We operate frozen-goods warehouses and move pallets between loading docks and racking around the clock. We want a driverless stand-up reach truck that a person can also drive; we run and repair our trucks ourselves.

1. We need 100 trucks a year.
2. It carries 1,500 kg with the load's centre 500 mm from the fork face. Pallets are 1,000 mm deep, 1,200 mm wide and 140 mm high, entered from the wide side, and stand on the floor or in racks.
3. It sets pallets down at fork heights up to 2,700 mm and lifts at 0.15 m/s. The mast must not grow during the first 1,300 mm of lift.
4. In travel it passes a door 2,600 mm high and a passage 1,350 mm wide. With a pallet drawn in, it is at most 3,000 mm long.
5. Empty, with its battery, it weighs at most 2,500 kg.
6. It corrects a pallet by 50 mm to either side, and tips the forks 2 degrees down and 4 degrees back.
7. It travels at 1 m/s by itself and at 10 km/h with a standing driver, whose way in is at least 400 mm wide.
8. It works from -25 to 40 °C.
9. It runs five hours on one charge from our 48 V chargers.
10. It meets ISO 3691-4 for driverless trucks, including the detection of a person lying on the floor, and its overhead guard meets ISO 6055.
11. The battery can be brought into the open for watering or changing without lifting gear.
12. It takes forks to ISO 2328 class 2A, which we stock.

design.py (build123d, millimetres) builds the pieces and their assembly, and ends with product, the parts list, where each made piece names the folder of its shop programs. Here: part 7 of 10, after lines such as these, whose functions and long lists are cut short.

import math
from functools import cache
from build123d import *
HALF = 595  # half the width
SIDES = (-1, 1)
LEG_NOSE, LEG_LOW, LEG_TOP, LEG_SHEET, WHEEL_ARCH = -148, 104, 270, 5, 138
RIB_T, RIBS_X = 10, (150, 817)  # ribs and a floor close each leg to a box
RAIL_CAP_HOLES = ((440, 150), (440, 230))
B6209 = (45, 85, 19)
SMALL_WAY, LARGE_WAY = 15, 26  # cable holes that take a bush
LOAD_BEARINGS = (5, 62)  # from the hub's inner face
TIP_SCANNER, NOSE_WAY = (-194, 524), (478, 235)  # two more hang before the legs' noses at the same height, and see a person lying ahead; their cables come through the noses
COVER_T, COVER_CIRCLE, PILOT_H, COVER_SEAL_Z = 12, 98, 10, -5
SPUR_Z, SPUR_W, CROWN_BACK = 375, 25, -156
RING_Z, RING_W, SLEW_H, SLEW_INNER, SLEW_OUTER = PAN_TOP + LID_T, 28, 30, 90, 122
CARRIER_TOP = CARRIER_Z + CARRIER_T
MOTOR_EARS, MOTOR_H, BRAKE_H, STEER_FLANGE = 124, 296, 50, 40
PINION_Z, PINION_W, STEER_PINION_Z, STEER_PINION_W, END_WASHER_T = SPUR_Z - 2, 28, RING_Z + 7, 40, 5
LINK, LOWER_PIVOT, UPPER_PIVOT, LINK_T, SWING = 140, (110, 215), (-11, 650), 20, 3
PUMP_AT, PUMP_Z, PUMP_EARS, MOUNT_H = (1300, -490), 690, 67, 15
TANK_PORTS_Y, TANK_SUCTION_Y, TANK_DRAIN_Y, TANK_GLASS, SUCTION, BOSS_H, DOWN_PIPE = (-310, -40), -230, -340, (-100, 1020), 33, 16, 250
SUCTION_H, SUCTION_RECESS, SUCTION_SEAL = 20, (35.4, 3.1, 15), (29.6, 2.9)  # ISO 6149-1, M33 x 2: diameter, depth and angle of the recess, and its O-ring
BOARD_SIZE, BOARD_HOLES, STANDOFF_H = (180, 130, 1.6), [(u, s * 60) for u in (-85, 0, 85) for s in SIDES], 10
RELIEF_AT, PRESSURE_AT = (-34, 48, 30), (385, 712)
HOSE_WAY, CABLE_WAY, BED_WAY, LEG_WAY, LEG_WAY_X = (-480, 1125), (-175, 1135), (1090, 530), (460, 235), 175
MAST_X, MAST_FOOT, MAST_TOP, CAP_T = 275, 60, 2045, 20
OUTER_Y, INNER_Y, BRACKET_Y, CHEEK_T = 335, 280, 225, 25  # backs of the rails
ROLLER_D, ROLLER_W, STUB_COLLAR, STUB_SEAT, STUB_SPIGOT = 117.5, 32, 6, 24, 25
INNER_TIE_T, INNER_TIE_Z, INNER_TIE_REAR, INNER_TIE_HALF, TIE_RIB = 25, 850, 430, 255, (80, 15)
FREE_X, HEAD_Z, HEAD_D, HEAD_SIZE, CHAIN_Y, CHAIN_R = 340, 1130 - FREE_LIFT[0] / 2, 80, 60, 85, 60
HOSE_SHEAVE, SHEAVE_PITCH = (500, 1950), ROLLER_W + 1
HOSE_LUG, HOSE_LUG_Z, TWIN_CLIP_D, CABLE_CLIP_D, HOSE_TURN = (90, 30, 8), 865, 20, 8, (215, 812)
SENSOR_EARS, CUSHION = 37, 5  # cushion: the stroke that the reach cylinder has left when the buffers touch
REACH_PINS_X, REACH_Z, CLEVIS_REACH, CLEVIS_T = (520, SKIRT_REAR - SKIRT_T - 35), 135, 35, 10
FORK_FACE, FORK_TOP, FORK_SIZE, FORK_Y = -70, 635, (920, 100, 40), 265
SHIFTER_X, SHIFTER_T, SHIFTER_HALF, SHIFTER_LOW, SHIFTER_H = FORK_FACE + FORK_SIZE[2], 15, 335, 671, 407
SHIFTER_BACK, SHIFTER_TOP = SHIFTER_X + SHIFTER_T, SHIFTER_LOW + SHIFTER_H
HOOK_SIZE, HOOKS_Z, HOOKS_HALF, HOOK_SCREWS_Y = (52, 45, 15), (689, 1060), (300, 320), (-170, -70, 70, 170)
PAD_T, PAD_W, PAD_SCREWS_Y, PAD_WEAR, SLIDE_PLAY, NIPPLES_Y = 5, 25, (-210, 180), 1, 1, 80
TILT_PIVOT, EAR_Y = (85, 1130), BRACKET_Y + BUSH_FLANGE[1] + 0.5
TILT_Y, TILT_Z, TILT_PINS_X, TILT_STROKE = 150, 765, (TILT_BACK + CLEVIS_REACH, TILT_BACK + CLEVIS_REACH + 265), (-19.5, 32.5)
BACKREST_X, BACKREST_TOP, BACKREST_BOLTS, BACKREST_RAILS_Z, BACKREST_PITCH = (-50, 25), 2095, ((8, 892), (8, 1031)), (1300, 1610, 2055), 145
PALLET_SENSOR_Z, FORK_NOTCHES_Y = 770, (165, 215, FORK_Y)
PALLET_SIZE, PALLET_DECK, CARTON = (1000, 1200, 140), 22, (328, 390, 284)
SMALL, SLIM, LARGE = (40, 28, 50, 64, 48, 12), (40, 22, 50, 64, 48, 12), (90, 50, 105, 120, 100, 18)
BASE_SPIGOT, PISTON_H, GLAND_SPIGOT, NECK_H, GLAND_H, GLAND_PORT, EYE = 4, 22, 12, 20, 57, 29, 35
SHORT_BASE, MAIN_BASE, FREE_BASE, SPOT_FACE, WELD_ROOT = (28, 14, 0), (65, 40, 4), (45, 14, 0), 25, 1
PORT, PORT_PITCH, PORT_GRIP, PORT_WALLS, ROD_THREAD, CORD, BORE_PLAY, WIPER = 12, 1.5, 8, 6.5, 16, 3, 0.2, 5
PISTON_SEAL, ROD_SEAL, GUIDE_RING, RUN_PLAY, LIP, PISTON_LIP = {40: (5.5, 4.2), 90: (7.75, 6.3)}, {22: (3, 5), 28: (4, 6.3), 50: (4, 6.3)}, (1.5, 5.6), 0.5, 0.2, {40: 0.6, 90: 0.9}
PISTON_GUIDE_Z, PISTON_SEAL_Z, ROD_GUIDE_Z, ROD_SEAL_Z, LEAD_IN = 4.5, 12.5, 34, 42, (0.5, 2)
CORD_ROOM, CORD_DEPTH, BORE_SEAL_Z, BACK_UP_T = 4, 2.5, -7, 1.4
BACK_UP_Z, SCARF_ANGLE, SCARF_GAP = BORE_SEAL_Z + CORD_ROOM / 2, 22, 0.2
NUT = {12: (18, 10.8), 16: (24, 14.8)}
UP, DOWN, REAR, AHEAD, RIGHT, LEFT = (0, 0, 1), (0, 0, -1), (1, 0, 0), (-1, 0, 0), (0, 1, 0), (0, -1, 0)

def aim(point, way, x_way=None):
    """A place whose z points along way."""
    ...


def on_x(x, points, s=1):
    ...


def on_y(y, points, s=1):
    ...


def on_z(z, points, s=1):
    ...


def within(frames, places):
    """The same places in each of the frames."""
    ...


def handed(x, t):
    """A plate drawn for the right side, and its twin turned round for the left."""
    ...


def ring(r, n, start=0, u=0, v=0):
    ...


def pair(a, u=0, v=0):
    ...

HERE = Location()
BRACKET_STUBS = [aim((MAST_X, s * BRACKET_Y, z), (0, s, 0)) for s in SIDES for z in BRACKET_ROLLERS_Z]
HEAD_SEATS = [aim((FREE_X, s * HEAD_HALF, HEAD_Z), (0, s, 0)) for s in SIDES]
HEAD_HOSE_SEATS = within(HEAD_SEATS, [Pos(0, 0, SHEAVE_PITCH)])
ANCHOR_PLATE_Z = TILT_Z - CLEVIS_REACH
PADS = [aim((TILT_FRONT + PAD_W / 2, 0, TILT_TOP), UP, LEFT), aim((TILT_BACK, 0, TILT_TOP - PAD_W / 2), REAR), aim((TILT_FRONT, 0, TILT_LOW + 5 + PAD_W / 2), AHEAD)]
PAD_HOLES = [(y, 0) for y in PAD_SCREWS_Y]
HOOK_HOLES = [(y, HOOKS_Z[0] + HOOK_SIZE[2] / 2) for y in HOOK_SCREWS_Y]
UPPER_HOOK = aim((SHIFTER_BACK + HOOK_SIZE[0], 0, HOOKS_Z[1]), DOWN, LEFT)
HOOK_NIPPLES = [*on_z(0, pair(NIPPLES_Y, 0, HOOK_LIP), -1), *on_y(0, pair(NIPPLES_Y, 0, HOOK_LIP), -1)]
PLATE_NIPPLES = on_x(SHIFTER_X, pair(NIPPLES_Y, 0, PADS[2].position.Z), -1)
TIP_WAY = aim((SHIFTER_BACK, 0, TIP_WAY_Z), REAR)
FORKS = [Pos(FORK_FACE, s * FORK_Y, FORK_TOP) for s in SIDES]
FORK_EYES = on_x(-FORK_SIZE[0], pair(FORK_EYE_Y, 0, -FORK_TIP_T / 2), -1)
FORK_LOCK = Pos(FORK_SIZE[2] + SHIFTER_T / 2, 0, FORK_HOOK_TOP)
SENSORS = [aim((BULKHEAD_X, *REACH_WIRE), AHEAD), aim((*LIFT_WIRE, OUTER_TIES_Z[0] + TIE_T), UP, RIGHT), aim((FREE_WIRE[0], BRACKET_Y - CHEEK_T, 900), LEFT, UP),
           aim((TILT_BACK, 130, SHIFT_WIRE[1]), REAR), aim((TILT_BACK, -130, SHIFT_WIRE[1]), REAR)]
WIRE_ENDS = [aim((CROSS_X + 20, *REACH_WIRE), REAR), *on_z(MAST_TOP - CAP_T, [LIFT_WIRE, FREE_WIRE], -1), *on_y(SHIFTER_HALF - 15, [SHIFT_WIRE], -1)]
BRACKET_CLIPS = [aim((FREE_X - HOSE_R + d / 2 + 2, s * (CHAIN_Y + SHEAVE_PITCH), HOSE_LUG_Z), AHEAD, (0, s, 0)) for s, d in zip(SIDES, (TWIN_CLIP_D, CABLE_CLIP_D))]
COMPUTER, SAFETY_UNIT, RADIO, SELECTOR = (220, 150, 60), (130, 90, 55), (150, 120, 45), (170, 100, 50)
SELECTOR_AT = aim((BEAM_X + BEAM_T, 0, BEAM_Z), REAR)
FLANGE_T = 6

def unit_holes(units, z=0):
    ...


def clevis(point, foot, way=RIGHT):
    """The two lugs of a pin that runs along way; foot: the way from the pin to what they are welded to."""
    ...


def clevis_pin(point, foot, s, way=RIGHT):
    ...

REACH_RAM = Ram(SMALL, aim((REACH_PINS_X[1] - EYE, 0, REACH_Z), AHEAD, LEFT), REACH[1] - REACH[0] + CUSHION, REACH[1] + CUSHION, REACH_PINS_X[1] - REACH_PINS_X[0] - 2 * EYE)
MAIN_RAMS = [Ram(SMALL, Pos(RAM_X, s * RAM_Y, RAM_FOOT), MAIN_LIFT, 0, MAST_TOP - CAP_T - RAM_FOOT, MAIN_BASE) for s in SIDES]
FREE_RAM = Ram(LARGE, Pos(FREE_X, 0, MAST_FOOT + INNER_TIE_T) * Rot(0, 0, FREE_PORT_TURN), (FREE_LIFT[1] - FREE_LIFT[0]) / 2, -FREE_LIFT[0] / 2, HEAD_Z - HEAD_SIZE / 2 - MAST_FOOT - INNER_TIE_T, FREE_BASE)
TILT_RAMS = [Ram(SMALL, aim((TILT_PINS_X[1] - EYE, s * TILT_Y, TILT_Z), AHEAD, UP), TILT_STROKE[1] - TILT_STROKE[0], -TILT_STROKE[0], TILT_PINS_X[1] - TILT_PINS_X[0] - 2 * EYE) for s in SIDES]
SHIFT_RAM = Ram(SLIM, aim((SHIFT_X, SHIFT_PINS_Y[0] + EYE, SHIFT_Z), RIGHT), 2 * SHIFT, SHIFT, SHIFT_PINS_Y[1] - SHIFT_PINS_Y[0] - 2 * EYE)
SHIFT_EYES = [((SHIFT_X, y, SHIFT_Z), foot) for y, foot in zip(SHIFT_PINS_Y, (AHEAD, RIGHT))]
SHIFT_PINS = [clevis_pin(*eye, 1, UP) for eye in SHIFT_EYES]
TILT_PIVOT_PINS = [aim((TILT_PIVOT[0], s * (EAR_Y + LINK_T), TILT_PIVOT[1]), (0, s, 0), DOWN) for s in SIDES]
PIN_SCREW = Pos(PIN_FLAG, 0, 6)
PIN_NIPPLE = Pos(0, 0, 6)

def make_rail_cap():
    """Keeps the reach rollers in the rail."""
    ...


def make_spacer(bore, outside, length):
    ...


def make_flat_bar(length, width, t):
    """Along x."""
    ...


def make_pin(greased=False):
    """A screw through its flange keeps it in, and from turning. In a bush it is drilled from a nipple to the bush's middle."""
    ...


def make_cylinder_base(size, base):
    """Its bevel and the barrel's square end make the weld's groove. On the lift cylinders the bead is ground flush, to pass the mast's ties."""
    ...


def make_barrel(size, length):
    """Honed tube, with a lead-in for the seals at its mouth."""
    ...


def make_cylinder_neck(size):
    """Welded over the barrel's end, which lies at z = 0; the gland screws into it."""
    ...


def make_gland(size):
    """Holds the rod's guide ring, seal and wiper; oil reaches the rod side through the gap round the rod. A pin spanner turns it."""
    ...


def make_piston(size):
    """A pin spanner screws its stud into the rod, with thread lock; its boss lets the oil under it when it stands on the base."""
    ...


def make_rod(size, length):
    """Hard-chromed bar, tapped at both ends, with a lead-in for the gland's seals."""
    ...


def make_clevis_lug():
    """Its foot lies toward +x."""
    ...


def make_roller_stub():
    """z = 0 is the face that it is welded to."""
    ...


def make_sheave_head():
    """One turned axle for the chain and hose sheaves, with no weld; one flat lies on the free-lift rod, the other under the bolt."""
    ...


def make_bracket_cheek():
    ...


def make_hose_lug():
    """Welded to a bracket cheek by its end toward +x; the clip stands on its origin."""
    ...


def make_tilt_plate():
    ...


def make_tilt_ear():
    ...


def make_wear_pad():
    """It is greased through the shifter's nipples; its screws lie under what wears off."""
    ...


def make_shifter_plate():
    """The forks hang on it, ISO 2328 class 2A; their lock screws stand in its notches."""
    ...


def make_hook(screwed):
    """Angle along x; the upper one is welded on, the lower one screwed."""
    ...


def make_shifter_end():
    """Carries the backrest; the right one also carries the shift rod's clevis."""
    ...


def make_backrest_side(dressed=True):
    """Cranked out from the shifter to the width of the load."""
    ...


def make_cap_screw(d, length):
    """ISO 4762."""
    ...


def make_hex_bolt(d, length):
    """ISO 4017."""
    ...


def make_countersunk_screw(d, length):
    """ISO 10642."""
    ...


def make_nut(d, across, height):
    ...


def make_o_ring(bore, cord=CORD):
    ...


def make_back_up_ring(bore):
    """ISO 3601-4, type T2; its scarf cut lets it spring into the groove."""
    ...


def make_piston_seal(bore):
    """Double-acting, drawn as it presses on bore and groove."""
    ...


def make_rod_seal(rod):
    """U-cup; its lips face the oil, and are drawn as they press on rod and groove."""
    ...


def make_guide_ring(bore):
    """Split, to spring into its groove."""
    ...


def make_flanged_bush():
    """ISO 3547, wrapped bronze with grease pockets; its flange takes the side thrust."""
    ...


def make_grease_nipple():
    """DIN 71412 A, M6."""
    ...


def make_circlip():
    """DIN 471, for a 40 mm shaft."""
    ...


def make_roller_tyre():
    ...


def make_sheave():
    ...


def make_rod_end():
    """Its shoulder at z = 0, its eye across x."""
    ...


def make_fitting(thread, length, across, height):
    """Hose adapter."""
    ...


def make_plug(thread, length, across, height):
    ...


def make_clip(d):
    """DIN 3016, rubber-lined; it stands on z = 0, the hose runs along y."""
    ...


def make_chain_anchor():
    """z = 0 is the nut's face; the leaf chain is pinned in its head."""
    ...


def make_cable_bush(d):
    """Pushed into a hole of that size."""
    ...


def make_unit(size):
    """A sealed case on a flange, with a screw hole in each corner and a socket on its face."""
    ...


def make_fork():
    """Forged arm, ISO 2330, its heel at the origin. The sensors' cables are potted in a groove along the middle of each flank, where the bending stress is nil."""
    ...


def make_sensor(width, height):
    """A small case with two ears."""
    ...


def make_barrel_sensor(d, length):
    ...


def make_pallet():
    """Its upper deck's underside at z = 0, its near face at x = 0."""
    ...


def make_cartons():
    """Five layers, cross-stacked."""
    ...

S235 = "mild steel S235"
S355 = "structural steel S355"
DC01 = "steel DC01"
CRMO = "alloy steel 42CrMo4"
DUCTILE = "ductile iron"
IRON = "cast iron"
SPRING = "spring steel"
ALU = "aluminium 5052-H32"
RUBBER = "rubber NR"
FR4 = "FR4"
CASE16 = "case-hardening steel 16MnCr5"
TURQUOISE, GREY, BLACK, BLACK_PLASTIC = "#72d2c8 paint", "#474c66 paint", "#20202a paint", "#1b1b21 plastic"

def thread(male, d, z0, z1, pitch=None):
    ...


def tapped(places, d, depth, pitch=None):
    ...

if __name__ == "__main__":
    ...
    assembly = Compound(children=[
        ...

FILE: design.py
        *[place * make_clevis_lug() for place in [p for s in SIDES for p in clevis((TILT_PINS_X[1], s * TILT_Y, TILT_Z), DOWN)]],  # Clevis lug
        Pos(0, -(BRACKET_Y - CHEEK_T / 2), 0) * make_bracket_cheek(),  # Bracket cheek-1
        Pos(0, (BRACKET_Y - CHEEK_T / 2), 0) * make_bracket_cheek(),  # Bracket cheek-2
        *[place * make_hose_lug() for place in BRACKET_CLIPS],  # Hose lug
        BRACKET_CLIPS[0] * make_clip(TWIN_CLIP_D),  # Twin clip-1
        SELECTOR_AT * make_unit(SELECTOR),  # Selector valve-1
        *[place * make_cap_screw(5, 12) for place in unit_holes([(SELECTOR, SELECTOR_AT)], FLANGE_T)],  # Unit screw
        SENSORS[2] * make_sensor(40, 62),  # Draw-wire sensor-3
        *[place * make_cap_screw(6, 16) for place in within(SENSORS[2], on_z(FLANGE_T, pair(SENSOR_EARS)))],  # Sensor screw
        *[place * make_roller_stub() for place in BRACKET_STUBS],  # Roller stub
        BRACKET_STUBS[0] * Pos(0, 0, STUB_COLLAR) * make_spacer(40, 56, STUB_SEAT),  # Roller inner ring-9
        BRACKET_STUBS[0] * Pos(0, 0, STUB_COLLAR) * make_roller_tyre(),  # Roller tyre-9
        BRACKET_STUBS[1] * Pos(0, 0, STUB_COLLAR) * make_spacer(40, 56, STUB_SEAT),  # Roller inner ring-10
        BRACKET_STUBS[1] * Pos(0, 0, STUB_COLLAR) * make_roller_tyre(),  # Roller tyre-10
        BRACKET_STUBS[2] * Pos(0, 0, STUB_COLLAR) * make_spacer(40, 56, STUB_SEAT),  # Roller inner ring-11
        BRACKET_STUBS[2] * Pos(0, 0, STUB_COLLAR) * make_roller_tyre(),  # Roller tyre-11
        BRACKET_STUBS[3] * Pos(0, 0, STUB_COLLAR) * make_spacer(40, 56, STUB_SEAT),  # Roller inner ring-12
        BRACKET_STUBS[3] * Pos(0, 0, STUB_COLLAR) * make_roller_tyre(),  # Roller tyre-12
        *[place * make_circlip() for place in within(BRACKET_STUBS, [Pos(0, 0, STUB_COLLAR + STUB_SEAT + 0.05)])],  # Circlip
        *[place * make_flanged_bush() for place in [aim((TILT_PIVOT[0], s * BRACKET_Y, TILT_PIVOT[1]), (0, s, 0)) for s in SIDES]],  # Pivot bush
        TILT_RAMS[0].tube * make_barrel(SMALL, TILT_RAMS[0].barrel),  # Tilt barrel-1
        TILT_RAMS[0].at * make_cylinder_base(SMALL, SHORT_BASE),  # Small cylinder base-1
        TILT_RAMS[0].head * make_cylinder_neck(SMALL),  # Small cylinder neck-3
        TILT_RAMS[0].piston * Pos(0, 0, PISTON_H) * make_rod(SMALL, TILT_RAMS[0].rod),  # Tilt rod-1
        TILT_RAMS[0].piston * make_piston(SMALL),  # Small piston-3
        TILT_RAMS[0].piston * Pos(0, 0, PISTON_SEAL_Z) * make_piston_seal(SMALL[0]),  # Small piston seal-3
        TILT_RAMS[0].piston * Pos(0, 0, PISTON_GUIDE_Z) * make_guide_ring(SMALL[0] - 2 * GUIDE_RING[0]),  # Small piston guide-3
        TILT_RAMS[0].head * make_gland(SMALL),  # Small gland-3
        TILT_RAMS[0].head * Pos(0, 0, BORE_SEAL_Z) * make_o_ring(SMALL[0] - 2 * CORD_DEPTH),  # Small bore seal-3
        TILT_RAMS[0].head * Pos(0, 0, BACK_UP_Z) * make_back_up_ring(SMALL[0]),  # Small back-up ring-3
        TILT_RAMS[0].head * Pos(0, 0, ROD_GUIDE_Z) * make_guide_ring(SMALL[1]),  # Small rod guide-3
        TILT_RAMS[0].head * Pos(0, 0, ROD_SEAL_Z) * make_rod_seal(SMALL[1]),  # Small rod seal-3
        TILT_RAMS[0].head * Pos(0, 0, GLAND_H - WIPER) * make_spacer(SMALL[1], SMALL[1] + 2 * WIPER + 0.08, WIPER),  # Small wiper-3
        TILT_RAMS[0].at * Rot(180, 0, 0) * Rot(0, 0, 90) * make_rod_end(),  # Rod end-1
        TILT_RAMS[0].tip * Rot(0, 0, 90) * make_rod_end(),  # Rod end-2
        *[place * make_fitting(PORT, PORT_GRIP, 17, 20) for place in TILT_RAMS[0].ports],  # Port adapter
        TILT_RAMS[1].tube * make_barrel(SMALL, TILT_RAMS[1].barrel),  # Tilt barrel-2
        TILT_RAMS[1].at * make_cylinder_base(SMALL, SHORT_BASE),  # Small cylinder base-2
        TILT_RAMS[1].head * make_cylinder_neck(SMALL),  # Small cylinder neck-4
        TILT_RAMS[1].piston * Pos(0, 0, PISTON_H) * make_rod(SMALL, TILT_RAMS[1].rod),  # Tilt rod-2
        TILT_RAMS[1].piston * make_piston(SMALL),  # Small piston-4
        TILT_RAMS[1].piston * Pos(0, 0, PISTON_SEAL_Z) * make_piston_seal(SMALL[0]),  # Small piston seal-4
        TILT_RAMS[1].piston * Pos(0, 0, PISTON_GUIDE_Z) * make_guide_ring(SMALL[0] - 2 * GUIDE_RING[0]),  # Small piston guide-4
        TILT_RAMS[1].head * make_gland(SMALL),  # Small gland-4
        TILT_RAMS[1].head * Pos(0, 0, BORE_SEAL_Z) * make_o_ring(SMALL[0] - 2 * CORD_DEPTH),  # Small bore seal-4
        TILT_RAMS[1].head * Pos(0, 0, BACK_UP_Z) * make_back_up_ring(SMALL[0]),  # Small back-up ring-4
        TILT_RAMS[1].head * Pos(0, 0, ROD_GUIDE_Z) * make_guide_ring(SMALL[1]),  # Small rod guide-4
        TILT_RAMS[1].head * Pos(0, 0, ROD_SEAL_Z) * make_rod_seal(SMALL[1]),  # Small rod seal-4
        TILT_RAMS[1].head * Pos(0, 0, GLAND_H - WIPER) * make_spacer(SMALL[1], SMALL[1] + 2 * WIPER + 0.08, WIPER),  # Small wiper-4
        TILT_RAMS[1].at * Rot(180, 0, 0) * Rot(0, 0, 90) * make_rod_end(),  # Rod end-3
        TILT_RAMS[1].tip * Rot(0, 0, 90) * make_rod_end(),  # Rod end-4
        *[place * make_fitting(PORT, PORT_GRIP, 17, 20) for place in TILT_RAMS[1].ports],  # Port adapter
        *[place * make_pin() for place in [clevis_pin((TILT_PINS_X[1], s * TILT_Y, TILT_Z), DOWN, -s) for s in SIDES]],  # Pin
        *[place * make_cap_screw(6, 16) for place in within([clevis_pin((TILT_PINS_X[1], s * TILT_Y, TILT_Z), DOWN, -s) for s in SIDES], [PIN_SCREW])],  # Pin screw, thread lock
        FREE_RAM.tube * make_barrel(LARGE, FREE_RAM.barrel),  # Free-lift barrel-1
        FREE_RAM.at * make_cylinder_base(LARGE, FREE_BASE),  # Large cylinder base-1
        FREE_RAM.head * make_cylinder_neck(LARGE),  # Large cylinder neck-1
        FREE_RAM.piston * Pos(0, 0, PISTON_H) * make_rod(LARGE, FREE_RAM.rod),  # Free-lift rod-1
        FREE_RAM.piston * make_piston(LARGE),  # Large piston-1
        FREE_RAM.piston * Pos(0, 0, PISTON_SEAL_Z) * make_piston_seal(LARGE[0]),  # Large piston seal-1
        FREE_RAM.piston * Pos(0, 0, PISTON_GUIDE_Z) * make_guide_ring(LARGE[0] - 2 * GUIDE_RING[0]),  # Large piston guide-1
        FREE_RAM.head * make_gland(LARGE),  # Large gland-1
        FREE_RAM.head * Pos(0, 0, BORE_SEAL_Z) * make_o_ring(LARGE[0] - 2 * CORD_DEPTH),  # Large bore seal-1
        FREE_RAM.head * Pos(0, 0, BACK_UP_Z) * make_back_up_ring(LARGE[0]),  # Large back-up ring-1
        FREE_RAM.head * Pos(0, 0, ROD_GUIDE_Z) * make_guide_ring(LARGE[1]),  # Large rod guide-1
        FREE_RAM.head * Pos(0, 0, ROD_SEAL_Z) * make_rod_seal(LARGE[1]),  # Large rod seal-1
        FREE_RAM.head * Pos(0, 0, GLAND_H - WIPER) * make_spacer(LARGE[1], LARGE[1] + 2 * WIPER + 0.08, WIPER),  # Large wiper-1
        FREE_RAM.at * aim((0, 0, -INNER_TIE_T), DOWN) * make_spacer(17, 30, 3),  # Cylinder washer-3
        *[place * make_hex_bolt(16, 45) for place in within([FREE_RAM.at * aim((0, 0, -INNER_TIE_T), DOWN)], [Pos(0, 0, 3)])],  # Free-lift bolt, thread lock
        *[place * make_fitting(LARGE[5], PORT_GRIP, 24, 30) for place in FREE_RAM.ports[:1]],  # Free-lift burst valve
        *[place * make_plug(PORT, PORT_GRIP, 17, 8) for place in FREE_RAM.ports[1:]],  # Breather plug
        aim((FREE_X, 0, HEAD_Z), RIGHT, UP) * make_sheave_head(),  # Sheave head-1
        HEAD_SEATS[0] * Pos(0, 0, STUB_COLLAR) * make_spacer(40, 56, STUB_SEAT),  # Sheave inner ring-3
        HEAD_SEATS[0] * Pos(0, 0, STUB_COLLAR) * make_sheave(),  # Sheave-3
        HEAD_SEATS[1] * Pos(0, 0, STUB_COLLAR) * make_spacer(40, 56, STUB_SEAT),  # Sheave inner ring-4
        HEAD_SEATS[1] * Pos(0, 0, STUB_COLLAR) * make_sheave(),  # Sheave-4
        *[place * make_spacer(40.3, 50, SHEAVE_PITCH - STUB_SEAT) for place in within(HEAD_SEATS, [Pos(0, 0, STUB_COLLAR + STUB_SEAT)])],  # Sheave spacer
        HEAD_HOSE_SEATS[0] * Pos(0, 0, STUB_COLLAR) * make_spacer(40, 56, STUB_SEAT),  # Sheave inner ring-5
        HEAD_HOSE_SEATS[0] * Pos(0, 0, STUB_COLLAR) * make_sheave(),  # Sheave-5
        HEAD_HOSE_SEATS[1] * Pos(0, 0, STUB_COLLAR) * make_spacer(40, 56, STUB_SEAT),  # Sheave inner ring-6
        HEAD_HOSE_SEATS[1] * Pos(0, 0, STUB_COLLAR) * make_sheave(),  # Sheave-6
        *[place * make_circlip() for place in within(HEAD_HOSE_SEATS, [Pos(0, 0, STUB_COLLAR + STUB_SEAT + 0.05)])],  # Circlip
        Pos(FREE_X, 0, HEAD_Z + HEAD_SIZE / 2) * make_hex_bolt(16, 80),  # Head bolt, thread lock-1
        on_z(INNER_TIE_Z, [(FREE_X + CHAIN_R, s * CHAIN_Y) for s in SIDES])[0] * make_chain_anchor(),  # Chain anchor-1
        on_z(INNER_TIE_Z, [(FREE_X + CHAIN_R, s * CHAIN_Y) for s in SIDES])[0] * Pos(0, 0, INNER_TIE_T) * make_nut(16, *NUT[16]),  # Anchor nut-1
        on_z(INNER_TIE_Z, [(FREE_X + CHAIN_R, s * CHAIN_Y) for s in SIDES])[1] * make_chain_anchor(),  # Chain anchor-2
        on_z(INNER_TIE_Z, [(FREE_X + CHAIN_R, s * CHAIN_Y) for s in SIDES])[1] * Pos(0, 0, INNER_TIE_T) * make_nut(16, *NUT[16]),  # Anchor nut-2
        *[place * make_nut(16, *NUT[16]) for place in within(on_z(INNER_TIE_Z, [(FREE_X + CHAIN_R, s * CHAIN_Y) for s in SIDES]), [Pos(0, 0, -NUT[16][1])])],  # Anchor nut
        on_z(ANCHOR_PLATE_Z - 25, [(FREE_X - CHAIN_R, s * CHAIN_Y) for s in SIDES])[0] * make_chain_anchor(),  # Chain anchor-3
        on_z(ANCHOR_PLATE_Z - 25, [(FREE_X - CHAIN_R, s * CHAIN_Y) for s in SIDES])[0] * Pos(0, 0, 25) * make_nut(16, *NUT[16]),  # Anchor nut-5
        on_z(ANCHOR_PLATE_Z - 25, [(FREE_X - CHAIN_R, s * CHAIN_Y) for s in SIDES])[1] * make_chain_anchor(),  # Chain anchor-4
        on_z(ANCHOR_PLATE_Z - 25, [(FREE_X - CHAIN_R, s * CHAIN_Y) for s in SIDES])[1] * Pos(0, 0, 25) * make_nut(16, *NUT[16]),  # Anchor nut-6
        *[place * make_nut(16, *NUT[16]) for place in within(on_z(ANCHOR_PLATE_Z - 25, [(FREE_X - CHAIN_R, s * CHAIN_Y) for s in SIDES]), [Pos(0, 0, -NUT[16][1])])],  # Anchor nut
        *[place * make_countersunk_screw(16, 40) for place in within([r.tip for r in MAIN_RAMS], [Pos(0, 0, CAP_T)])],  # Cap screw, thread lock
        *[place * make_rail_cap() for place in handed(LEG_NOSE - RIB_T, RIB_T)],  # Rail cap
        *[place * make_hex_bolt(10, 20) for place in [p for s in SIDES for p in on_x(LEG_NOSE - RIB_T, [(s * y, z) for y, z in RAIL_CAP_HOLES], -1)]],  # Rail cap bolt, thread lock
        REACH_RAM.tube * make_barrel(SMALL, REACH_RAM.barrel),  # Reach barrel-1
        REACH_RAM.at * make_cylinder_base(SMALL, SHORT_BASE),  # Small cylinder base-3
        REACH_RAM.head * make_cylinder_neck(SMALL),  # Small cylinder neck-5
        REACH_RAM.piston * Pos(0, 0, PISTON_H) * make_rod(SMALL, REACH_RAM.rod),  # Reach rod-1
        REACH_RAM.piston * make_piston(SMALL),  # Small piston-5
        REACH_RAM.piston * Pos(0, 0, PISTON_SEAL_Z) * make_piston_seal(SMALL[0]),  # Small piston seal-5
        REACH_RAM.piston * Pos(0, 0, PISTON_GUIDE_Z) * make_guide_ring(SMALL[0] - 2 * GUIDE_RING[0]),  # Small piston guide-5
        REACH_RAM.head * make_gland(SMALL),  # Small gland-5
        REACH_RAM.head * Pos(0, 0, BORE_SEAL_Z) * make_o_ring(SMALL[0] - 2 * CORD_DEPTH),  # Small bore seal-5
        REACH_RAM.head * Pos(0, 0, BACK_UP_Z) * make_back_up_ring(SMALL[0]),  # Small back-up ring-5
        REACH_RAM.head * Pos(0, 0, ROD_GUIDE_Z) * make_guide_ring(SMALL[1]),  # Small rod guide-5
        REACH_RAM.head * Pos(0, 0, ROD_SEAL_Z) * make_rod_seal(SMALL[1]),  # Small rod seal-5
        REACH_RAM.head * Pos(0, 0, GLAND_H - WIPER) * make_spacer(SMALL[1], SMALL[1] + 2 * WIPER + 0.08, WIPER),  # Small wiper-5
        REACH_RAM.at * Rot(180, 0, 0) * make_rod_end(),  # Rod end-5
        REACH_RAM.tip * make_rod_end(),  # Rod end-6
        *[place * make_fitting(PORT, PORT_GRIP, 17, 20) for place in REACH_RAM.ports],  # Port adapter
        clevis_pin((REACH_PINS_X[1], 0, REACH_Z), REAR, 1) * make_pin(),  # Pin-3
        *[place * make_cap_screw(6, 16) for place in within([clevis_pin((REACH_PINS_X[1], 0, REACH_Z), REAR, 1)], [PIN_SCREW])],  # Pin screw, thread lock
        clevis_pin((REACH_PINS_X[0], 0, REACH_Z), AHEAD, 1) * make_pin(),  # Pin-4
        *[place * make_cap_screw(6, 16) for place in within([clevis_pin((REACH_PINS_X[0], 0, REACH_Z), AHEAD, 1)], [PIN_SCREW])],  # Pin screw, thread lock
        # Tilt frame, side shifter, forks and backrest
        HERE * make_tilt_plate(),  # Tilt plate-1
        *[place * make_tilt_ear() for place in [Pos(0, s * (EAR_Y + LINK_T / 2), 0) for s in SIDES]],  # Tilt ear
        *[place * make_clevis_lug() for place in [p for s in SIDES for p in clevis((TILT_PINS_X[0], s * TILT_Y, TILT_Z), AHEAD)]],  # Clevis lug
        *[place * make_clevis_lug() for place in [p for eye in SHIFT_EYES for p in clevis(*eye, UP)]],  # Clevis lug
        *[place * make_wear_pad() for place in PADS],  # Wear pad
        *[place * make_countersunk_screw(5, 16) for place in within(PADS, on_z(PAD_T - PAD_WEAR, PAD_HOLES))],  # Pad screw, thread lock
        SENSORS[3] * make_sensor(40, 62),  # Draw-wire sensor-4
        *[place * make_cap_screw(6, 16) for place in within(SENSORS[3], on_z(FLANGE_T, pair(SENSOR_EARS)))],  # Sensor screw
        SENSORS[4] * make_sensor(40, 24),  # Tilt sensor-1
        *[place * make_cap_screw(6, 16) for place in within(SENSORS[4], on_z(FLANGE_T, pair(SENSOR_EARS)))],  # Sensor screw
        SHIFT_RAM.tube * make_barrel(SMALL, SHIFT_RAM.barrel),  # Shift barrel-1
        SHIFT_RAM.at * make_cylinder_base(SMALL, SHORT_BASE),  # Small cylinder base-4
        SHIFT_RAM.head * make_cylinder_neck(SMALL),  # Small cylinder neck-6
        SHIFT_RAM.piston * Pos(0, 0, PISTON_H) * make_rod(SLIM, SHIFT_RAM.rod),  # Shift rod-1
        SHIFT_RAM.piston * make_piston(SMALL),  # Small piston-6
        SHIFT_RAM.piston * Pos(0, 0, PISTON_SEAL_Z) * make_piston_seal(SMALL[0]),  # Small piston seal-6

        SHIFT_RAM.piston * Pos(0, 0, PISTON_GUIDE_Z) * make_guide_ring(SMALL[0] - 2 * GUIDE_RING[0]),  # Small piston guide-6
        SHIFT_RAM.head * make_gland(SLIM),  # Shift gland-1
        SHIFT_RAM.head * Pos(0, 0, BORE_SEAL_Z) * make_o_ring(SMALL[0] - 2 * CORD_DEPTH),  # Small bore seal-6
        SHIFT_RAM.head * Pos(0, 0, BACK_UP_Z) * make_back_up_ring(SMALL[0]),  # Small back-up ring-6
        SHIFT_RAM.head * Pos(0, 0, ROD_GUIDE_Z) * make_guide_ring(SLIM[1]),  # Shift rod guide-1
        SHIFT_RAM.head * Pos(0, 0, ROD_SEAL_Z) * make_rod_seal(SLIM[1]),  # Shift rod seal-1
        SHIFT_RAM.head * Pos(0, 0, GLAND_H - WIPER) * make_spacer(SLIM[1], SLIM[1] + 2 * WIPER + 0.08, WIPER),  # Shift wiper-1
        *[place * make_fitting(PORT, PORT_GRIP, 17, 20) for place in SHIFT_RAM.ports],  # Port adapter
        SHIFT_RAM.at * Rot(180, 0, 0) * Rot(0, 0, 90) * make_rod_end(),  # Rod end-7
        SHIFT_RAM.tip * Rot(0, 0, 90) * make_rod_end(),  # Rod end-8
        *[place * make_pin(True) for place in TILT_PIVOT_PINS],  # Pivot pin
        *[place * make_grease_nipple() for place in within(TILT_PIVOT_PINS, [PIN_NIPPLE])],  # Grease nipple
        *[place * make_cap_screw(6, 16) for place in within(TILT_PIVOT_PINS, [PIN_SCREW])],  # Pin screw, thread lock
        *[place * make_pin() for place in [clevis_pin((TILT_PINS_X[0], s * TILT_Y, TILT_Z), AHEAD, -s) for s in SIDES]],  # Pin
        *[place * make_cap_screw(6, 16) for place in within([clevis_pin((TILT_PINS_X[0], s * TILT_Y, TILT_Z), AHEAD, -s) for s in SIDES], [PIN_SCREW])],  # Pin screw, thread lock
        HERE * make_shifter_plate(),  # Shifter plate-1
        UPPER_HOOK * make_hook(False),  # Upper hook-1
        *[place * make_grease_nipple() for place in [*within(UPPER_HOOK, HOOK_NIPPLES), *PLATE_NIPPLES]],  # Grease nipple
        *[place * make_shifter_end() for place in [Pos(0, s * (SHIFTER_HALF - 7.5), 0) for s in SIDES]],  # Shifter end
        WIRE_ENDS[3] * make_plug(6, 8, 10, 8),  # Wire end-4
        TIP_WAY * make_cable_bush(SMALL_WAY),  # Small cable bush-13
        *[place * make_cable_bush(SMALL_WAY) for place in [*on_x(RIBS_X[0], pair(LEG_WAY[0], 0, LEG_WAY[1]), -1), *on_x(LEG_NOSE, pair(NOSE_WAY[0], 0, NOSE_WAY[1]), -1)]],  # Small cable bush
        aim((SHIFTER_BACK + HOOK_SIZE[0], 0, HOOKS_Z[0]), UP, RIGHT) * make_hook(True),  # Lower hook-1
        *[place * make_countersunk_screw(8, 30) for place in on_x(SHIFTER_X, HOOK_HOLES, -1)],  # Hook screw, thread lock
        *[place * make_pin() for place in SHIFT_PINS],  # Pin
        *[place * make_cap_screw(6, 16) for place in within(SHIFT_PINS, [PIN_SCREW])],  # Pin screw, thread lock
        aim((SHIFTER_X, 0, PALLET_SENSOR_Z), AHEAD) * make_sensor(60, 38),  # Pallet sensor-1
        *[place * make_cap_screw(6, 16) for place in on_x(SHIFTER_X - FLANGE_T, pair(SENSOR_EARS, 0, PALLET_SENSOR_Z), -1)],  # Sensor screw
        FORKS[0] * make_fork(),  # Fork-1
        FORKS[1] * make_fork(),  # Fork-2
        *[place * make_hex_bolt(12, 40) for place in within(FORKS, [FORK_LOCK])],  # Fork lock screw, thread lock
        *[place * make_barrel_sensor(8, 20) for place in within(FORKS, within(FORK_EYES, [Pos(0, 0, -2)]))],  # Fork tip sensor
        *[place * make_flat_bar(2 * (HALF - 10), 50, 8) for place in [aim((BACKREST_X[0], 10 - HALF, z), REAR) for z in BACKREST_RAILS_Z]],  # Backrest rail
        *[place * make_flat_bar(BACKREST_RAILS_Z[2] - BACKREST_RAILS_Z[0] + 40, 40, 6) for place in [aim((BACKREST_X[0] + 28, k * BACKREST_PITCH - 3, BACKREST_RAILS_Z[0] - 20), RIGHT, UP) for k in range(-3, 4)]],  # Backrest bar
        Pos(sum(BACKREST_X), 0, 0) * Rot(0, 0, 180) * make_backrest_side(),  # Backrest side-1
        HERE * make_backrest_side(),  # Backrest side-2
        *[place * make_hex_bolt(12, 25) for place in [p for s in SIDES for p in on_y(s * (SHIFTER_HALF + 10), BACKREST_BOLTS, s)]],  # Backrest bolt, thread lock
        # The load
        Pos(FORK_FACE - 15, 0, FORK_TOP) * make_pallet(),  # Pallet-1
        Pos(FORK_FACE - 2, 0, FORK_TOP + PALLET_DECK) * make_cartons(),  # Cartons-1
    ])

    product = {
        "name": "Autonomous reach truck forklift robot",
        "yearly": 100,
        "pieces": {
            "Bulkhead": {"folder": "bulkhead", "material": S355, "finish": GREY},
            "Reach rail": {"folder": "reach_rail", "material": S355, "finish": GREY},
            "Axle block": {"folder": "axle_block", "material": S355, "finish": GREY},
            "Stub axle": {"folder": "stub_axle", "material": S355, "finish": "steel", "threads": [thread(True, B6209[0], LOAD_BEARINGS[1] + B6209[2], LOAD_BEARINGS[1] + B6209[2] + 13, 1.5)]},
            "Leg nose": {"folder": "leg_nose", "material": S235, "finish": GREY},
            "Leg rib": {"folder": "leg_rib", "material": S235, "finish": GREY},
            "Left leg shell": {"folder": "left_leg_shell", "material": S235, "finish": GREY},
            "Right leg shell": {"folder": "right_leg_shell", "material": S235, "finish": GREY},
            "Leg floor": {"folder": "leg_floor", "material": S235, "finish": GREY},
            "Hood lug": {"folder": "hood_lug", "material": S235, "finish": GREY},
            "Hood front lug": {"folder": "hood_front_lug", "material": S235, "finish": GREY},
            "Hood lid": {"folder": "hood_lid", "material": S235, "finish": GREY},
            "Hood lid screw, thread lock": {"bought": "ISO7380 M4x8"},
            "Scanner riser": {"folder": "scanner_riser", "material": S235, "finish": GREY},
            "Battery bed": {"folder": "battery_bed", "material": S235, "finish": GREY},
            "Battery track": {"folder": "battery_track", "material": S235, "finish": GREY},
            "Battery keeper": {"folder": "battery_keeper", "material": S235, "finish": GREY},
            "Scanner lug": {"folder": "scanner_lug", "material": S235, "finish": GREY},
            "Tail bolt": {"bought": "ISO4017 M12x20"},
            "Left skirt": {"folder": "left_skirt", "material": S235, "finish": GREY},
            "Right skirt": {"folder": "right_skirt", "material": S235, "finish": GREY},
            "Reach lug": {"folder": "reach_lug", "material": S355, "finish": GREY},
            "Bumper guide": {"folder": "bumper_guide", "material": S235, "finish": GREY},
            "Bumper ledge": {"folder": "bumper_ledge", "material": S235, "finish": GREY},
            "Tip block": {"folder": "tip_block", "material": S235, "finish": GREY},
            "Guide lug": {"folder": "guide_lug", "material": S235, "finish": GREY},
            "Tail plate": {"folder": "tail_plate", "material": S235, "finish": GREY},
            "Left panel": {"folder": "left_panel", "material": S235, "finish": TURQUOISE},
            "Right panel": {"folder": "right_panel", "material": S235, "finish": TURQUOISE},
            "Floor": {"folder": "floor", "material": S235, "finish": GREY},
            "Lower pivot lug": {"folder": "lower_pivot_lug", "material": S355, "finish": GREY},
            "Divider": {"folder": "divider", "material": S235, "finish": GREY},
            "Step frame": {"folder": "step_frame", "material": S235, "finish": TURQUOISE},
            "Upper pivot lug": {"folder": "upper_pivot_lug", "material": S355, "finish": GREY},
            "Pivot rib": {"folder": "pivot_rib", "material": S355, "finish": GREY},
            "Spring seat": {"folder": "spring_seat", "material": S355, "finish": GREY},
            "Spring boss": {"folder": "spring_boss", "material": S235, "finish": GREY},
            "Pump bracket": {"folder": "pump_bracket", "material": S235, "finish": GREY},
            "Jamb": {"folder": "jamb", "material": S235, "finish": GREY},
            "Shelf": {"folder": "shelf", "material": S235, "finish": GREY},
            "Panel lug": {"folder": "panel_lug", "material": S235, "finish": GREY},
            "Deck": {"folder": "deck", "material": S235, "finish": GREY},
            "Near doubler": {"folder": "near_doubler", "material": S355, "finish": GREY},
            "Far doubler": {"folder": "far_doubler", "material": S355, "finish": GREY},
            "Catch lug": {"folder": "catch_lug", "material": S235, "finish": GREY},
            "Front console post": {"folder": "front_console_post", "material": S235, "finish": GREY},
            "Rear console post": {"folder": "rear_console_post", "material": S235, "finish": GREY},
            "Small cable bush": {"bought": "cable bush for 15 mm hole", "finish": "black rubber", "grams": 1, "material": "rubber EPDM"},
            "Large cable bush": {"bought": "cable bush for 26 mm hole", "finish": "black rubber", "grams": 2, "material": "rubber EPDM"},
            "Safety scanner": {"bought": "safety laser scanner 24 V 6 W with heated window", "finish": BLACK_PLASTIC, "grams": 800},
            "Scanner screw": {"bought": "ISO4762 M5x14"},
            "Hood": {"folder": "hood", "material": S235, "finish": GREY},
            "Hood outer side": {"folder": "hood_outer_side", "material": S235, "finish": GREY},
            "Hood inner side": {"folder": "hood_inner_side", "material": S235, "finish": GREY},
            "Hood screw, thread lock": {"bought": "ISO7380 M8x12"},
            "Load hub": {"folder": "load_hub", "material": DUCTILE, "finish": BLACK},
            "Load tyre band": {"bought": "press-on polyurethane tyre 254x114x190", "finish": "blackened steel", "grams": 3300, "material": "mild steel S235"},
            "Load tyre": {"bought": "press-on polyurethane tyre 254x114x190", "finish": "#3c3d3f rubber", "grams": 2500, "material": "TPU"},
            "Wheel bearing inner ring": {"bought": "ball bearing 6209-2RS 45x85x19", "finish": "steel", "grams": 165},
            "Wheel bearing outer ring": {"bought": "ball bearing 6209-2RS 45x85x19", "finish": "steel", "grams": 245},
            "Wheel spacer": {"folder": "wheel_spacer", "material": S355, "finish": "steel"},
            "Axle nut": {"bought": "self-locking shaft nut M45x1.5", "finish": "steel", "grams": 75, "threads": [thread(False, B6209[0], 0, 9, 1.5)]},
            "Hub cap": {"folder": "hub_cap", "material": S235, "finish": BLACK},
            "Hub cap screw, thread lock": {"bought": "ISO10642 M6x20"},
            "Pivot bush": {"bought": "flanged bush ISO 3547, wrapped bronze with grease pockets, 25x28x21.5", "finish": "bronze", "grams": 28, "material": "phosphor bronze"},
            "Buffer": {"bought": "rubber buffer 25x15 with M8 stud", "finish": "black rubber", "grams": 20, "material": "rubber NR", "threads": [thread(True, 8, 0, -6)]},
            "Draw-wire sensor": {"bought": "draw-wire absolute encoder 24 V CANopen", "finish": BLACK_PLASTIC, "grams": 400},
            "Sensor screw": {"bought": "ISO4762 M6x16"},
            "Link web": {"folder": "link_web", "material": S355, "finish": BLACK},
            "Upper arm": {"folder": "upper_arm", "material": S355, "finish": BLACK},
            "Pin": {"folder": "pin", "material": CRMO, "finish": "zinc steel"},
            "Pivot pin": {"folder": "pivot_pin", "material": CRMO, "finish": "zinc steel"},
            "Grease nipple": {"bought": "grease nipple DIN 71412 A M6", "finish": "zinc steel", "grams": 3, "threads": [thread(True, 6, 0, -5.5)]},
            "Pin screw, thread lock": {"bought": "ISO4762 M6x16"},
            "Tank back": {"folder": "tank_back", "material": S235, "finish": BLACK},
            "Tank wrap": {"folder": "tank_wrap", "material": S235, "finish": BLACK},
            "Tank end": {"folder": "tank_end", "material": S235, "finish": BLACK},
            "Tank boss": {"folder": "tank_boss", "material": S235, "finish": BLACK},
            "Suction boss": {"folder": "suction_boss", "material": S235, "finish": BLACK, "threads": [thread(False, SUCTION, 0, SUCTION_H - 4, 2)]},
            "Return pipe": {"folder": "return_pipe", "material": S235, "finish": "steel"},
            "Drain plug": {"bought": "magnetic drain plug M22x1.5 with sealing ring", "finish": "zinc steel", "grams": 85, "threads": [thread(True, 22, 0, -14, 1.5)]},
            "Level glass": {"bought": "oil level sight glass M22x1.5", "finish": "aluminium", "grams": 25, "threads": [thread(True, 22, 0, -14, 1.5)]},
            "Return filter": {"bought": "return filter head 10 um, M22x1.5", "finish": "aluminium", "grams": 700, "threads": [thread(True, 22, 0, -14, 1.5)]},
            "Filler breather": {"bought": "long-neck filler with breather cap and dipstick, M22x1.5", "finish": "#c0201c plastic", "grams": 120, "threads": [thread(True, 22, 0, -14, 1.5)]},
            "Suction adapter": {"bought": "adjustable hose elbow ISO 6149 M33x2, long drop, for 25 mm suction hose", "finish": "zinc steel", "grams": 550, "threads": [thread(True, SUCTION, -5.5, -14, 2)]},
            "Suction seal": {"bought": "ORING 29.6x2.9", "finish": "black rubber", "material": "rubber NBR"},
            "Tank screw, thread lock": {"bought": "ISO4017 M8x12"},
            "Pump mount": {"bought": "rubber mount 28x15, M8 stud and M8 thread", "finish": "black rubber", "grams": 30, "material": "rubber NR", "threads": [thread(True, 8, 0, -10), thread(False, 8, 3, MOUNT_H)]},
            "Pump motor": {"bought": "pump unit: 48 V 8 kW AC motor with encoder and 16 cm3 gear pump", "finish": "#2a2a2e paint", "grams": 30000},
            "Gear pump": {"bought": "pump unit: 48 V 8 kW AC motor with encoder and 16 cm3 gear pump", "finish": "aluminium", "grams": 3200},
            "Pump screw, thread lock": {"bought": "ISO4762 M8x20"},
            "Gear case": {"folder": "gear_case", "material": IRON, "finish": BLACK},
            "Bevel pinion": {"bought": "lapped spiral bevel gear pair 7:37, module 4.4", "finish": "steel", "grams": 700, "threads": [thread(True, 20, SPUR_Z + SPUR_W - 1, SPUR_Z + SPUR_W + 8, 1)]},
            "Column bearing inner ring": {"bought": "taper roller bearing 30205 25x52x16.25", "finish": "steel", "grams": 100},
            "Column bearing outer ring": {"bought": "taper roller bearing 30205 25x52x16.25", "finish": "steel", "grams": 50},
            "Column spacer": {"folder": "column_spacer", "material": S355, "finish": "steel"},
            "Pinion shim": {"bought": "shim ring DIN 988 25x35, thickness picked for the tooth contact", "finish": "steel", "grams": 2},
            "Crown shim": {"bought": "shim ring DIN 988 40x50, thickness picked for the backlash", "finish": "steel", "grams": 3},
            "Column shim": {"bought": "shim ring DIN 988 25x35, thickness picked for the bearings' preload", "finish": "steel", "grams": 4},
            "Axle shim": {"bought": "shim ring DIN 988 40x50, thickness picked for the bearings' preload", "finish": "steel", "grams": 6},
            "Axle spacer": {"folder": "axle_spacer", "material": S355, "finish": "steel"},
            "Axle bearing inner ring": {"bought": "taper roller bearing 30208 40x80x19.75", "finish": "steel", "grams": 280},
            "Axle bearing outer ring": {"bought": "taper roller bearing 30208 40x80x19.75", "finish": "steel", "grams": 140},
            "Shaft seal": {"bought": "radial lip seal 50x80x10 NBR", "finish": "black rubber", "grams": 45, "material": "rubber NBR"},
            "Wheel shaft": {"folder": "wheel_shaft", "material": CRMO, "finish": "steel", "threads": [thread(True, 30, CROWN_BACK - 11, CROWN_BACK - 1, 1.5)]},
            "Crown key": {"bought": "parallel key DIN 6885 A 12x8x56", "finish": "steel", "grams": 40},
            "Crown wheel": {"bought": "lapped spiral bevel gear pair 7:37, module 4.4", "finish": "steel", "grams": 3600},
            "Crown nut": {"bought": "self-locking shaft nut M30x1.5", "finish": "steel", "grams": 45, "threads": [thread(False, 30, 0, 7, 1.5)]},
            "Case cover": {"folder": "case_cover", "material": S235, "finish": BLACK},
            "Cover seal": {"bought": "ORING 175x3", "finish": "black rubber", "material": "rubber NBR"},
            "Oil plug": {"bought": "oil plug M12x1.5 with sealing ring", "finish": "zinc steel", "grams": 18, "threads": [thread(True, PORT, 0, -COVER_T, PORT_PITCH)]},
            "Cover bolt": {"bought": "ISO4017 M8x25"},
            "Gear pan": {"folder": "gear_pan", "material": IRON, "finish": BLACK},
            "Gear breather": {"bought": "gearbox breather valve M12x1.5 with splash baffle and sealing ring", "finish": "brass", "grams": 25, "threads": [thread(True, PORT, 0, -PORT_GRIP, PORT_PITCH)]},
            "Motor seal": {"bought": "radial lip seal 55x68x8 NBR", "finish": "black rubber", "grams": 20, "material": "rubber NBR"},
            "Seal sleeve": {"folder": "seal_sleeve", "material": CASE16, "finish": "steel"},
            "Pan screw, thread lock": {"bought": "ISO4762 M10x40"},
            "Long key": {"bought": "parallel key DIN 6885 A 6x6x36", "finish": "steel", "grams": 10},
            "Spur wheel": {"folder": "spur_wheel", "material": CASE16, "finish": "steel"},
            "Spur nut": {"bought": "self-locking shaft nut M20x1", "finish": "steel", "grams": 20, "threads": [thread(False, 20, 0, 6, 1)]},
            "Gear lid": {"folder": "gear_lid", "material": S355, "finish": BLACK},
            "Lid screw": {"bought": "ISO10642 M8x30"},
            "Pan dowel": {"bought": "ISO2338 6x24"},
            "Ring dowel": {"bought": "ISO2338 8x70"},
            "Carrier dowel": {"bought": "ISO2338 10x40"},
            "Home vane": {"folder": "home_vane", "material": S235, "finish": BLACK},
            "Home switch": {"bought": "inductive switch M18x1 24 V, 8 mm range", "finish": "brass", "grams": 70, "threads": [thread(True, 18, 0, -60, 1)]},
            "Home switch nut": {"bought": "sensor lock nut M18x1", "finish": "brass", "grams": 8, "threads": [thread(False, 18, 0, 4, 1)]},
            "Wheel rim": {"folder": "wheel_rim", "material": DUCTILE, "finish": BLACK},
            "Drive tyre band": {"bought": "press-on rubber tyre 330x145x194", "finish": "blackened steel", "grams": 4300, "material": "mild steel S235"},
            "Drive tyre": {"bought": "press-on rubber tyre 330x145x194", "finish": "black rubber", "grams": 8500, "material": "rubber NR"},
            "Wheel bolt, thread lock": {"bought": "ISO4017 M12x35"},
            "Ring gear": {"folder": "ring_gear", "material": CRMO, "finish": "steel"},
            "Slewing inner ring": {"bought": "four-point slewing ball bearing 150x270x34", "finish": "steel", "grams": 3500},
            "Slewing outer ring": {"bought": "four-point slewing ball bearing 150x270x34", "finish": "steel", "grams": 5200, "threads": tapped(on_z(SLEW_H, ring(SLEW_OUTER, 6, 30)), 10, SLEW_H)},
            "Ring screw": {"bought": "ISO4762 M10x60"},
            "Carrier plate": {"folder": "carrier_plate", "material": S355, "finish": BLACK},
            "Carrier cheek": {"folder": "carrier_cheek", "material": S355, "finish": BLACK},
            "Carrier web": {"folder": "carrier_web", "material": S355, "finish": BLACK},
            "Slewing screw": {"bought": "ISO4762 M10x45"},
            "Traction stator": {"bought": "traction motor, AC induction, 48 V 4.9 kW, 22 N m rated, 50 N m peak, with encoder bearing", "finish": "#2a2a2e paint", "grams": 27000, "threads": tapped(on_z(MOTOR_H, ring(72, 3)), 8, 16)},
            "Traction rotor": {"bought": "traction motor, AC induction, 48 V 4.9 kW, 22 N m rated, 50 N m peak, with encoder bearing", "finish": "steel", "grams": 13000, "threads": tapped([aim((0, 0, PINION_Z + 1 - CARRIER_TOP), DOWN)], 6, 16)},
            "Pinion key": {"bought": "parallel key DIN 6885 A 6x6x24", "finish": "steel", "grams": 7},
            "Motor pinion": {"folder": "motor_pinion", "material": CASE16, "finish": "steel"},
            "End washer": {"folder": "end_washer", "material": S355, "finish": "zinc steel"},
            "End screw, thread lock": {"bought": "ISO10642 M6x16"},
            "Brake": {"bought": "spring-applied brake 60 N m, released by 24 V 50 W, with speed encoder", "finish": "steel", "grams": 6000},
            "Brake screw": {"bought": "ISO4762 M8x60"},
            "Motor screw": {"bought": "ISO4762 M12x35"},
            "Steering motor": {"bought": "steering gear motor, brushless, 48 V 400 W, planetary 50:1, multi-turn absolute encoder", "finish": "aluminium", "grams": 6500},
            "Steering output": {"bought": "steering gear motor, brushless, 48 V 400 W, planetary 50:1, multi-turn absolute encoder", "finish": "steel", "grams": 600, "threads": tapped([aim((0, 0, STEER_PINION_Z + 1 - CARRIER_TOP), DOWN)], 6, 16)},
            "Steering pinion": {"folder": "steering_pinion", "material": CASE16, "finish": "steel"},
            "Steering screw": {"bought": "ISO4762 M8x25"},
            "Suspension spring": {"folder": "suspension_spring", "material": SPRING, "finish": "blackened steel"},
            "Caster plate": {"folder": "caster_plate", "material": S355, "finish": BLACK},
            "Lower arm": {"folder": "lower_arm", "material": S355, "finish": BLACK},
            "Caster top": {"bought": "twin swivel caster 178x73 polyurethane, 800 kg", "finish": "zinc steel", "grams": 2200},
            "Caster fork": {"bought": "twin swivel caster 178x73 polyurethane, 800 kg", "finish": "zinc steel", "grams": 3000},
            "Caster wheels": {"bought": "twin swivel caster 178x73 polyurethane, 800 kg", "finish": "#3c3d3f rubber", "grams": 11000},
            "Caster bolt, thread lock": {"bought": "ISO4017 M12x25"},
            "Heat plate": {"folder": "heat_plate", "material": ALU, "finish": "aluminium"},
            "Traction inverter": {"bought": "AC motor inverter 48 V 350 A, CAN", "finish": BLACK_PLASTIC, "grams": 2800},
            "Pump inverter": {"bought": "AC motor inverter 48 V 350 A, CAN", "finish": BLACK_PLASTIC, "grams": 2800},
            "Steering inverter": {"bought": "brushless motor driver 48 V 40 A, CAN", "finish": BLACK_PLASTIC, "grams": 900},
            "Converter": {"bought": "DC-DC converter 48 V to 24 V 400 W, fused, with remote on/off", "finish": "aluminium", "grams": 900},
            "Main contactor": {"bought": "main contactor 48 V 400 A with 24 V coil, 355 A main fuse and branch fuses of 50 A and 15 A", "finish": BLACK_PLASTIC, "grams": 1300},
            "Unit screw": {"bought": "ISO4762 M5x12"},
            "Board spacer": {"bought": "hex spacer M3x10 male-female", "finish": "brass", "grams": 2, "threads": [thread(True, 3, 0, -6), thread(False, 3, 2.5, STANDOFF_H)]},
            "Controller board": {"folder": "controller_board", "material": FR4, "finish": "green"},
            "Board screw": {"bought": "ISO4762 M3x6"},
            "Board gasket": {"folder": "board_gasket", "material": RUBBER, "finish": "black rubber"},
            "Board cover": {"folder": "board_cover", "material": DC01, "finish": BLACK},
            "Board cover end": {"folder": "board_cover_end", "material": DC01, "finish": BLACK},
            "Board grommet": {"bought": "membrane sealing grommet IP67 for 15 mm hole", "finish": "black rubber", "grams": 1, "material": "rubber EPDM"},
            "Board cover screw, thread lock": {"bought": "ISO4762 M4x10"},
            "Heat plate screw": {"bought": "ISO4762 M8x16"},
            "Valve block": {"bought": "three-section proportional valve with load-holding checks, relief 18 MPa, coils 24 V 0.8 A", "finish": "#2a2a2e paint", "grams": 8500, "threads": tapped([aim(RELIEF_AT, RIGHT)], 20, 20, 1.5)},
            "Lift relief valve": {"bought": "relief cartridge M20x1.5 for the lift section, set and sealed at 9.5 MPa", "finish": "zinc steel", "grams": 170, "threads": [thread(True, 20, 0, -20, 1.5)]},
            "Valve screw": {"bought": "ISO4762 M6x14"},
            "Guide sensor": {"bought": "magnetic floor guide sensor 24 V", "finish": BLACK_PLASTIC, "grams": 250},
            "Battery socket": {"bought": "battery connector SB350, 350 A, both halves", "finish": "#2a56a8 plastic", "grams": 330},
            "Battery plug": {"bought": "battery connector SB350, 350 A, both halves", "finish": "#2a56a8 plastic", "grams": 330},
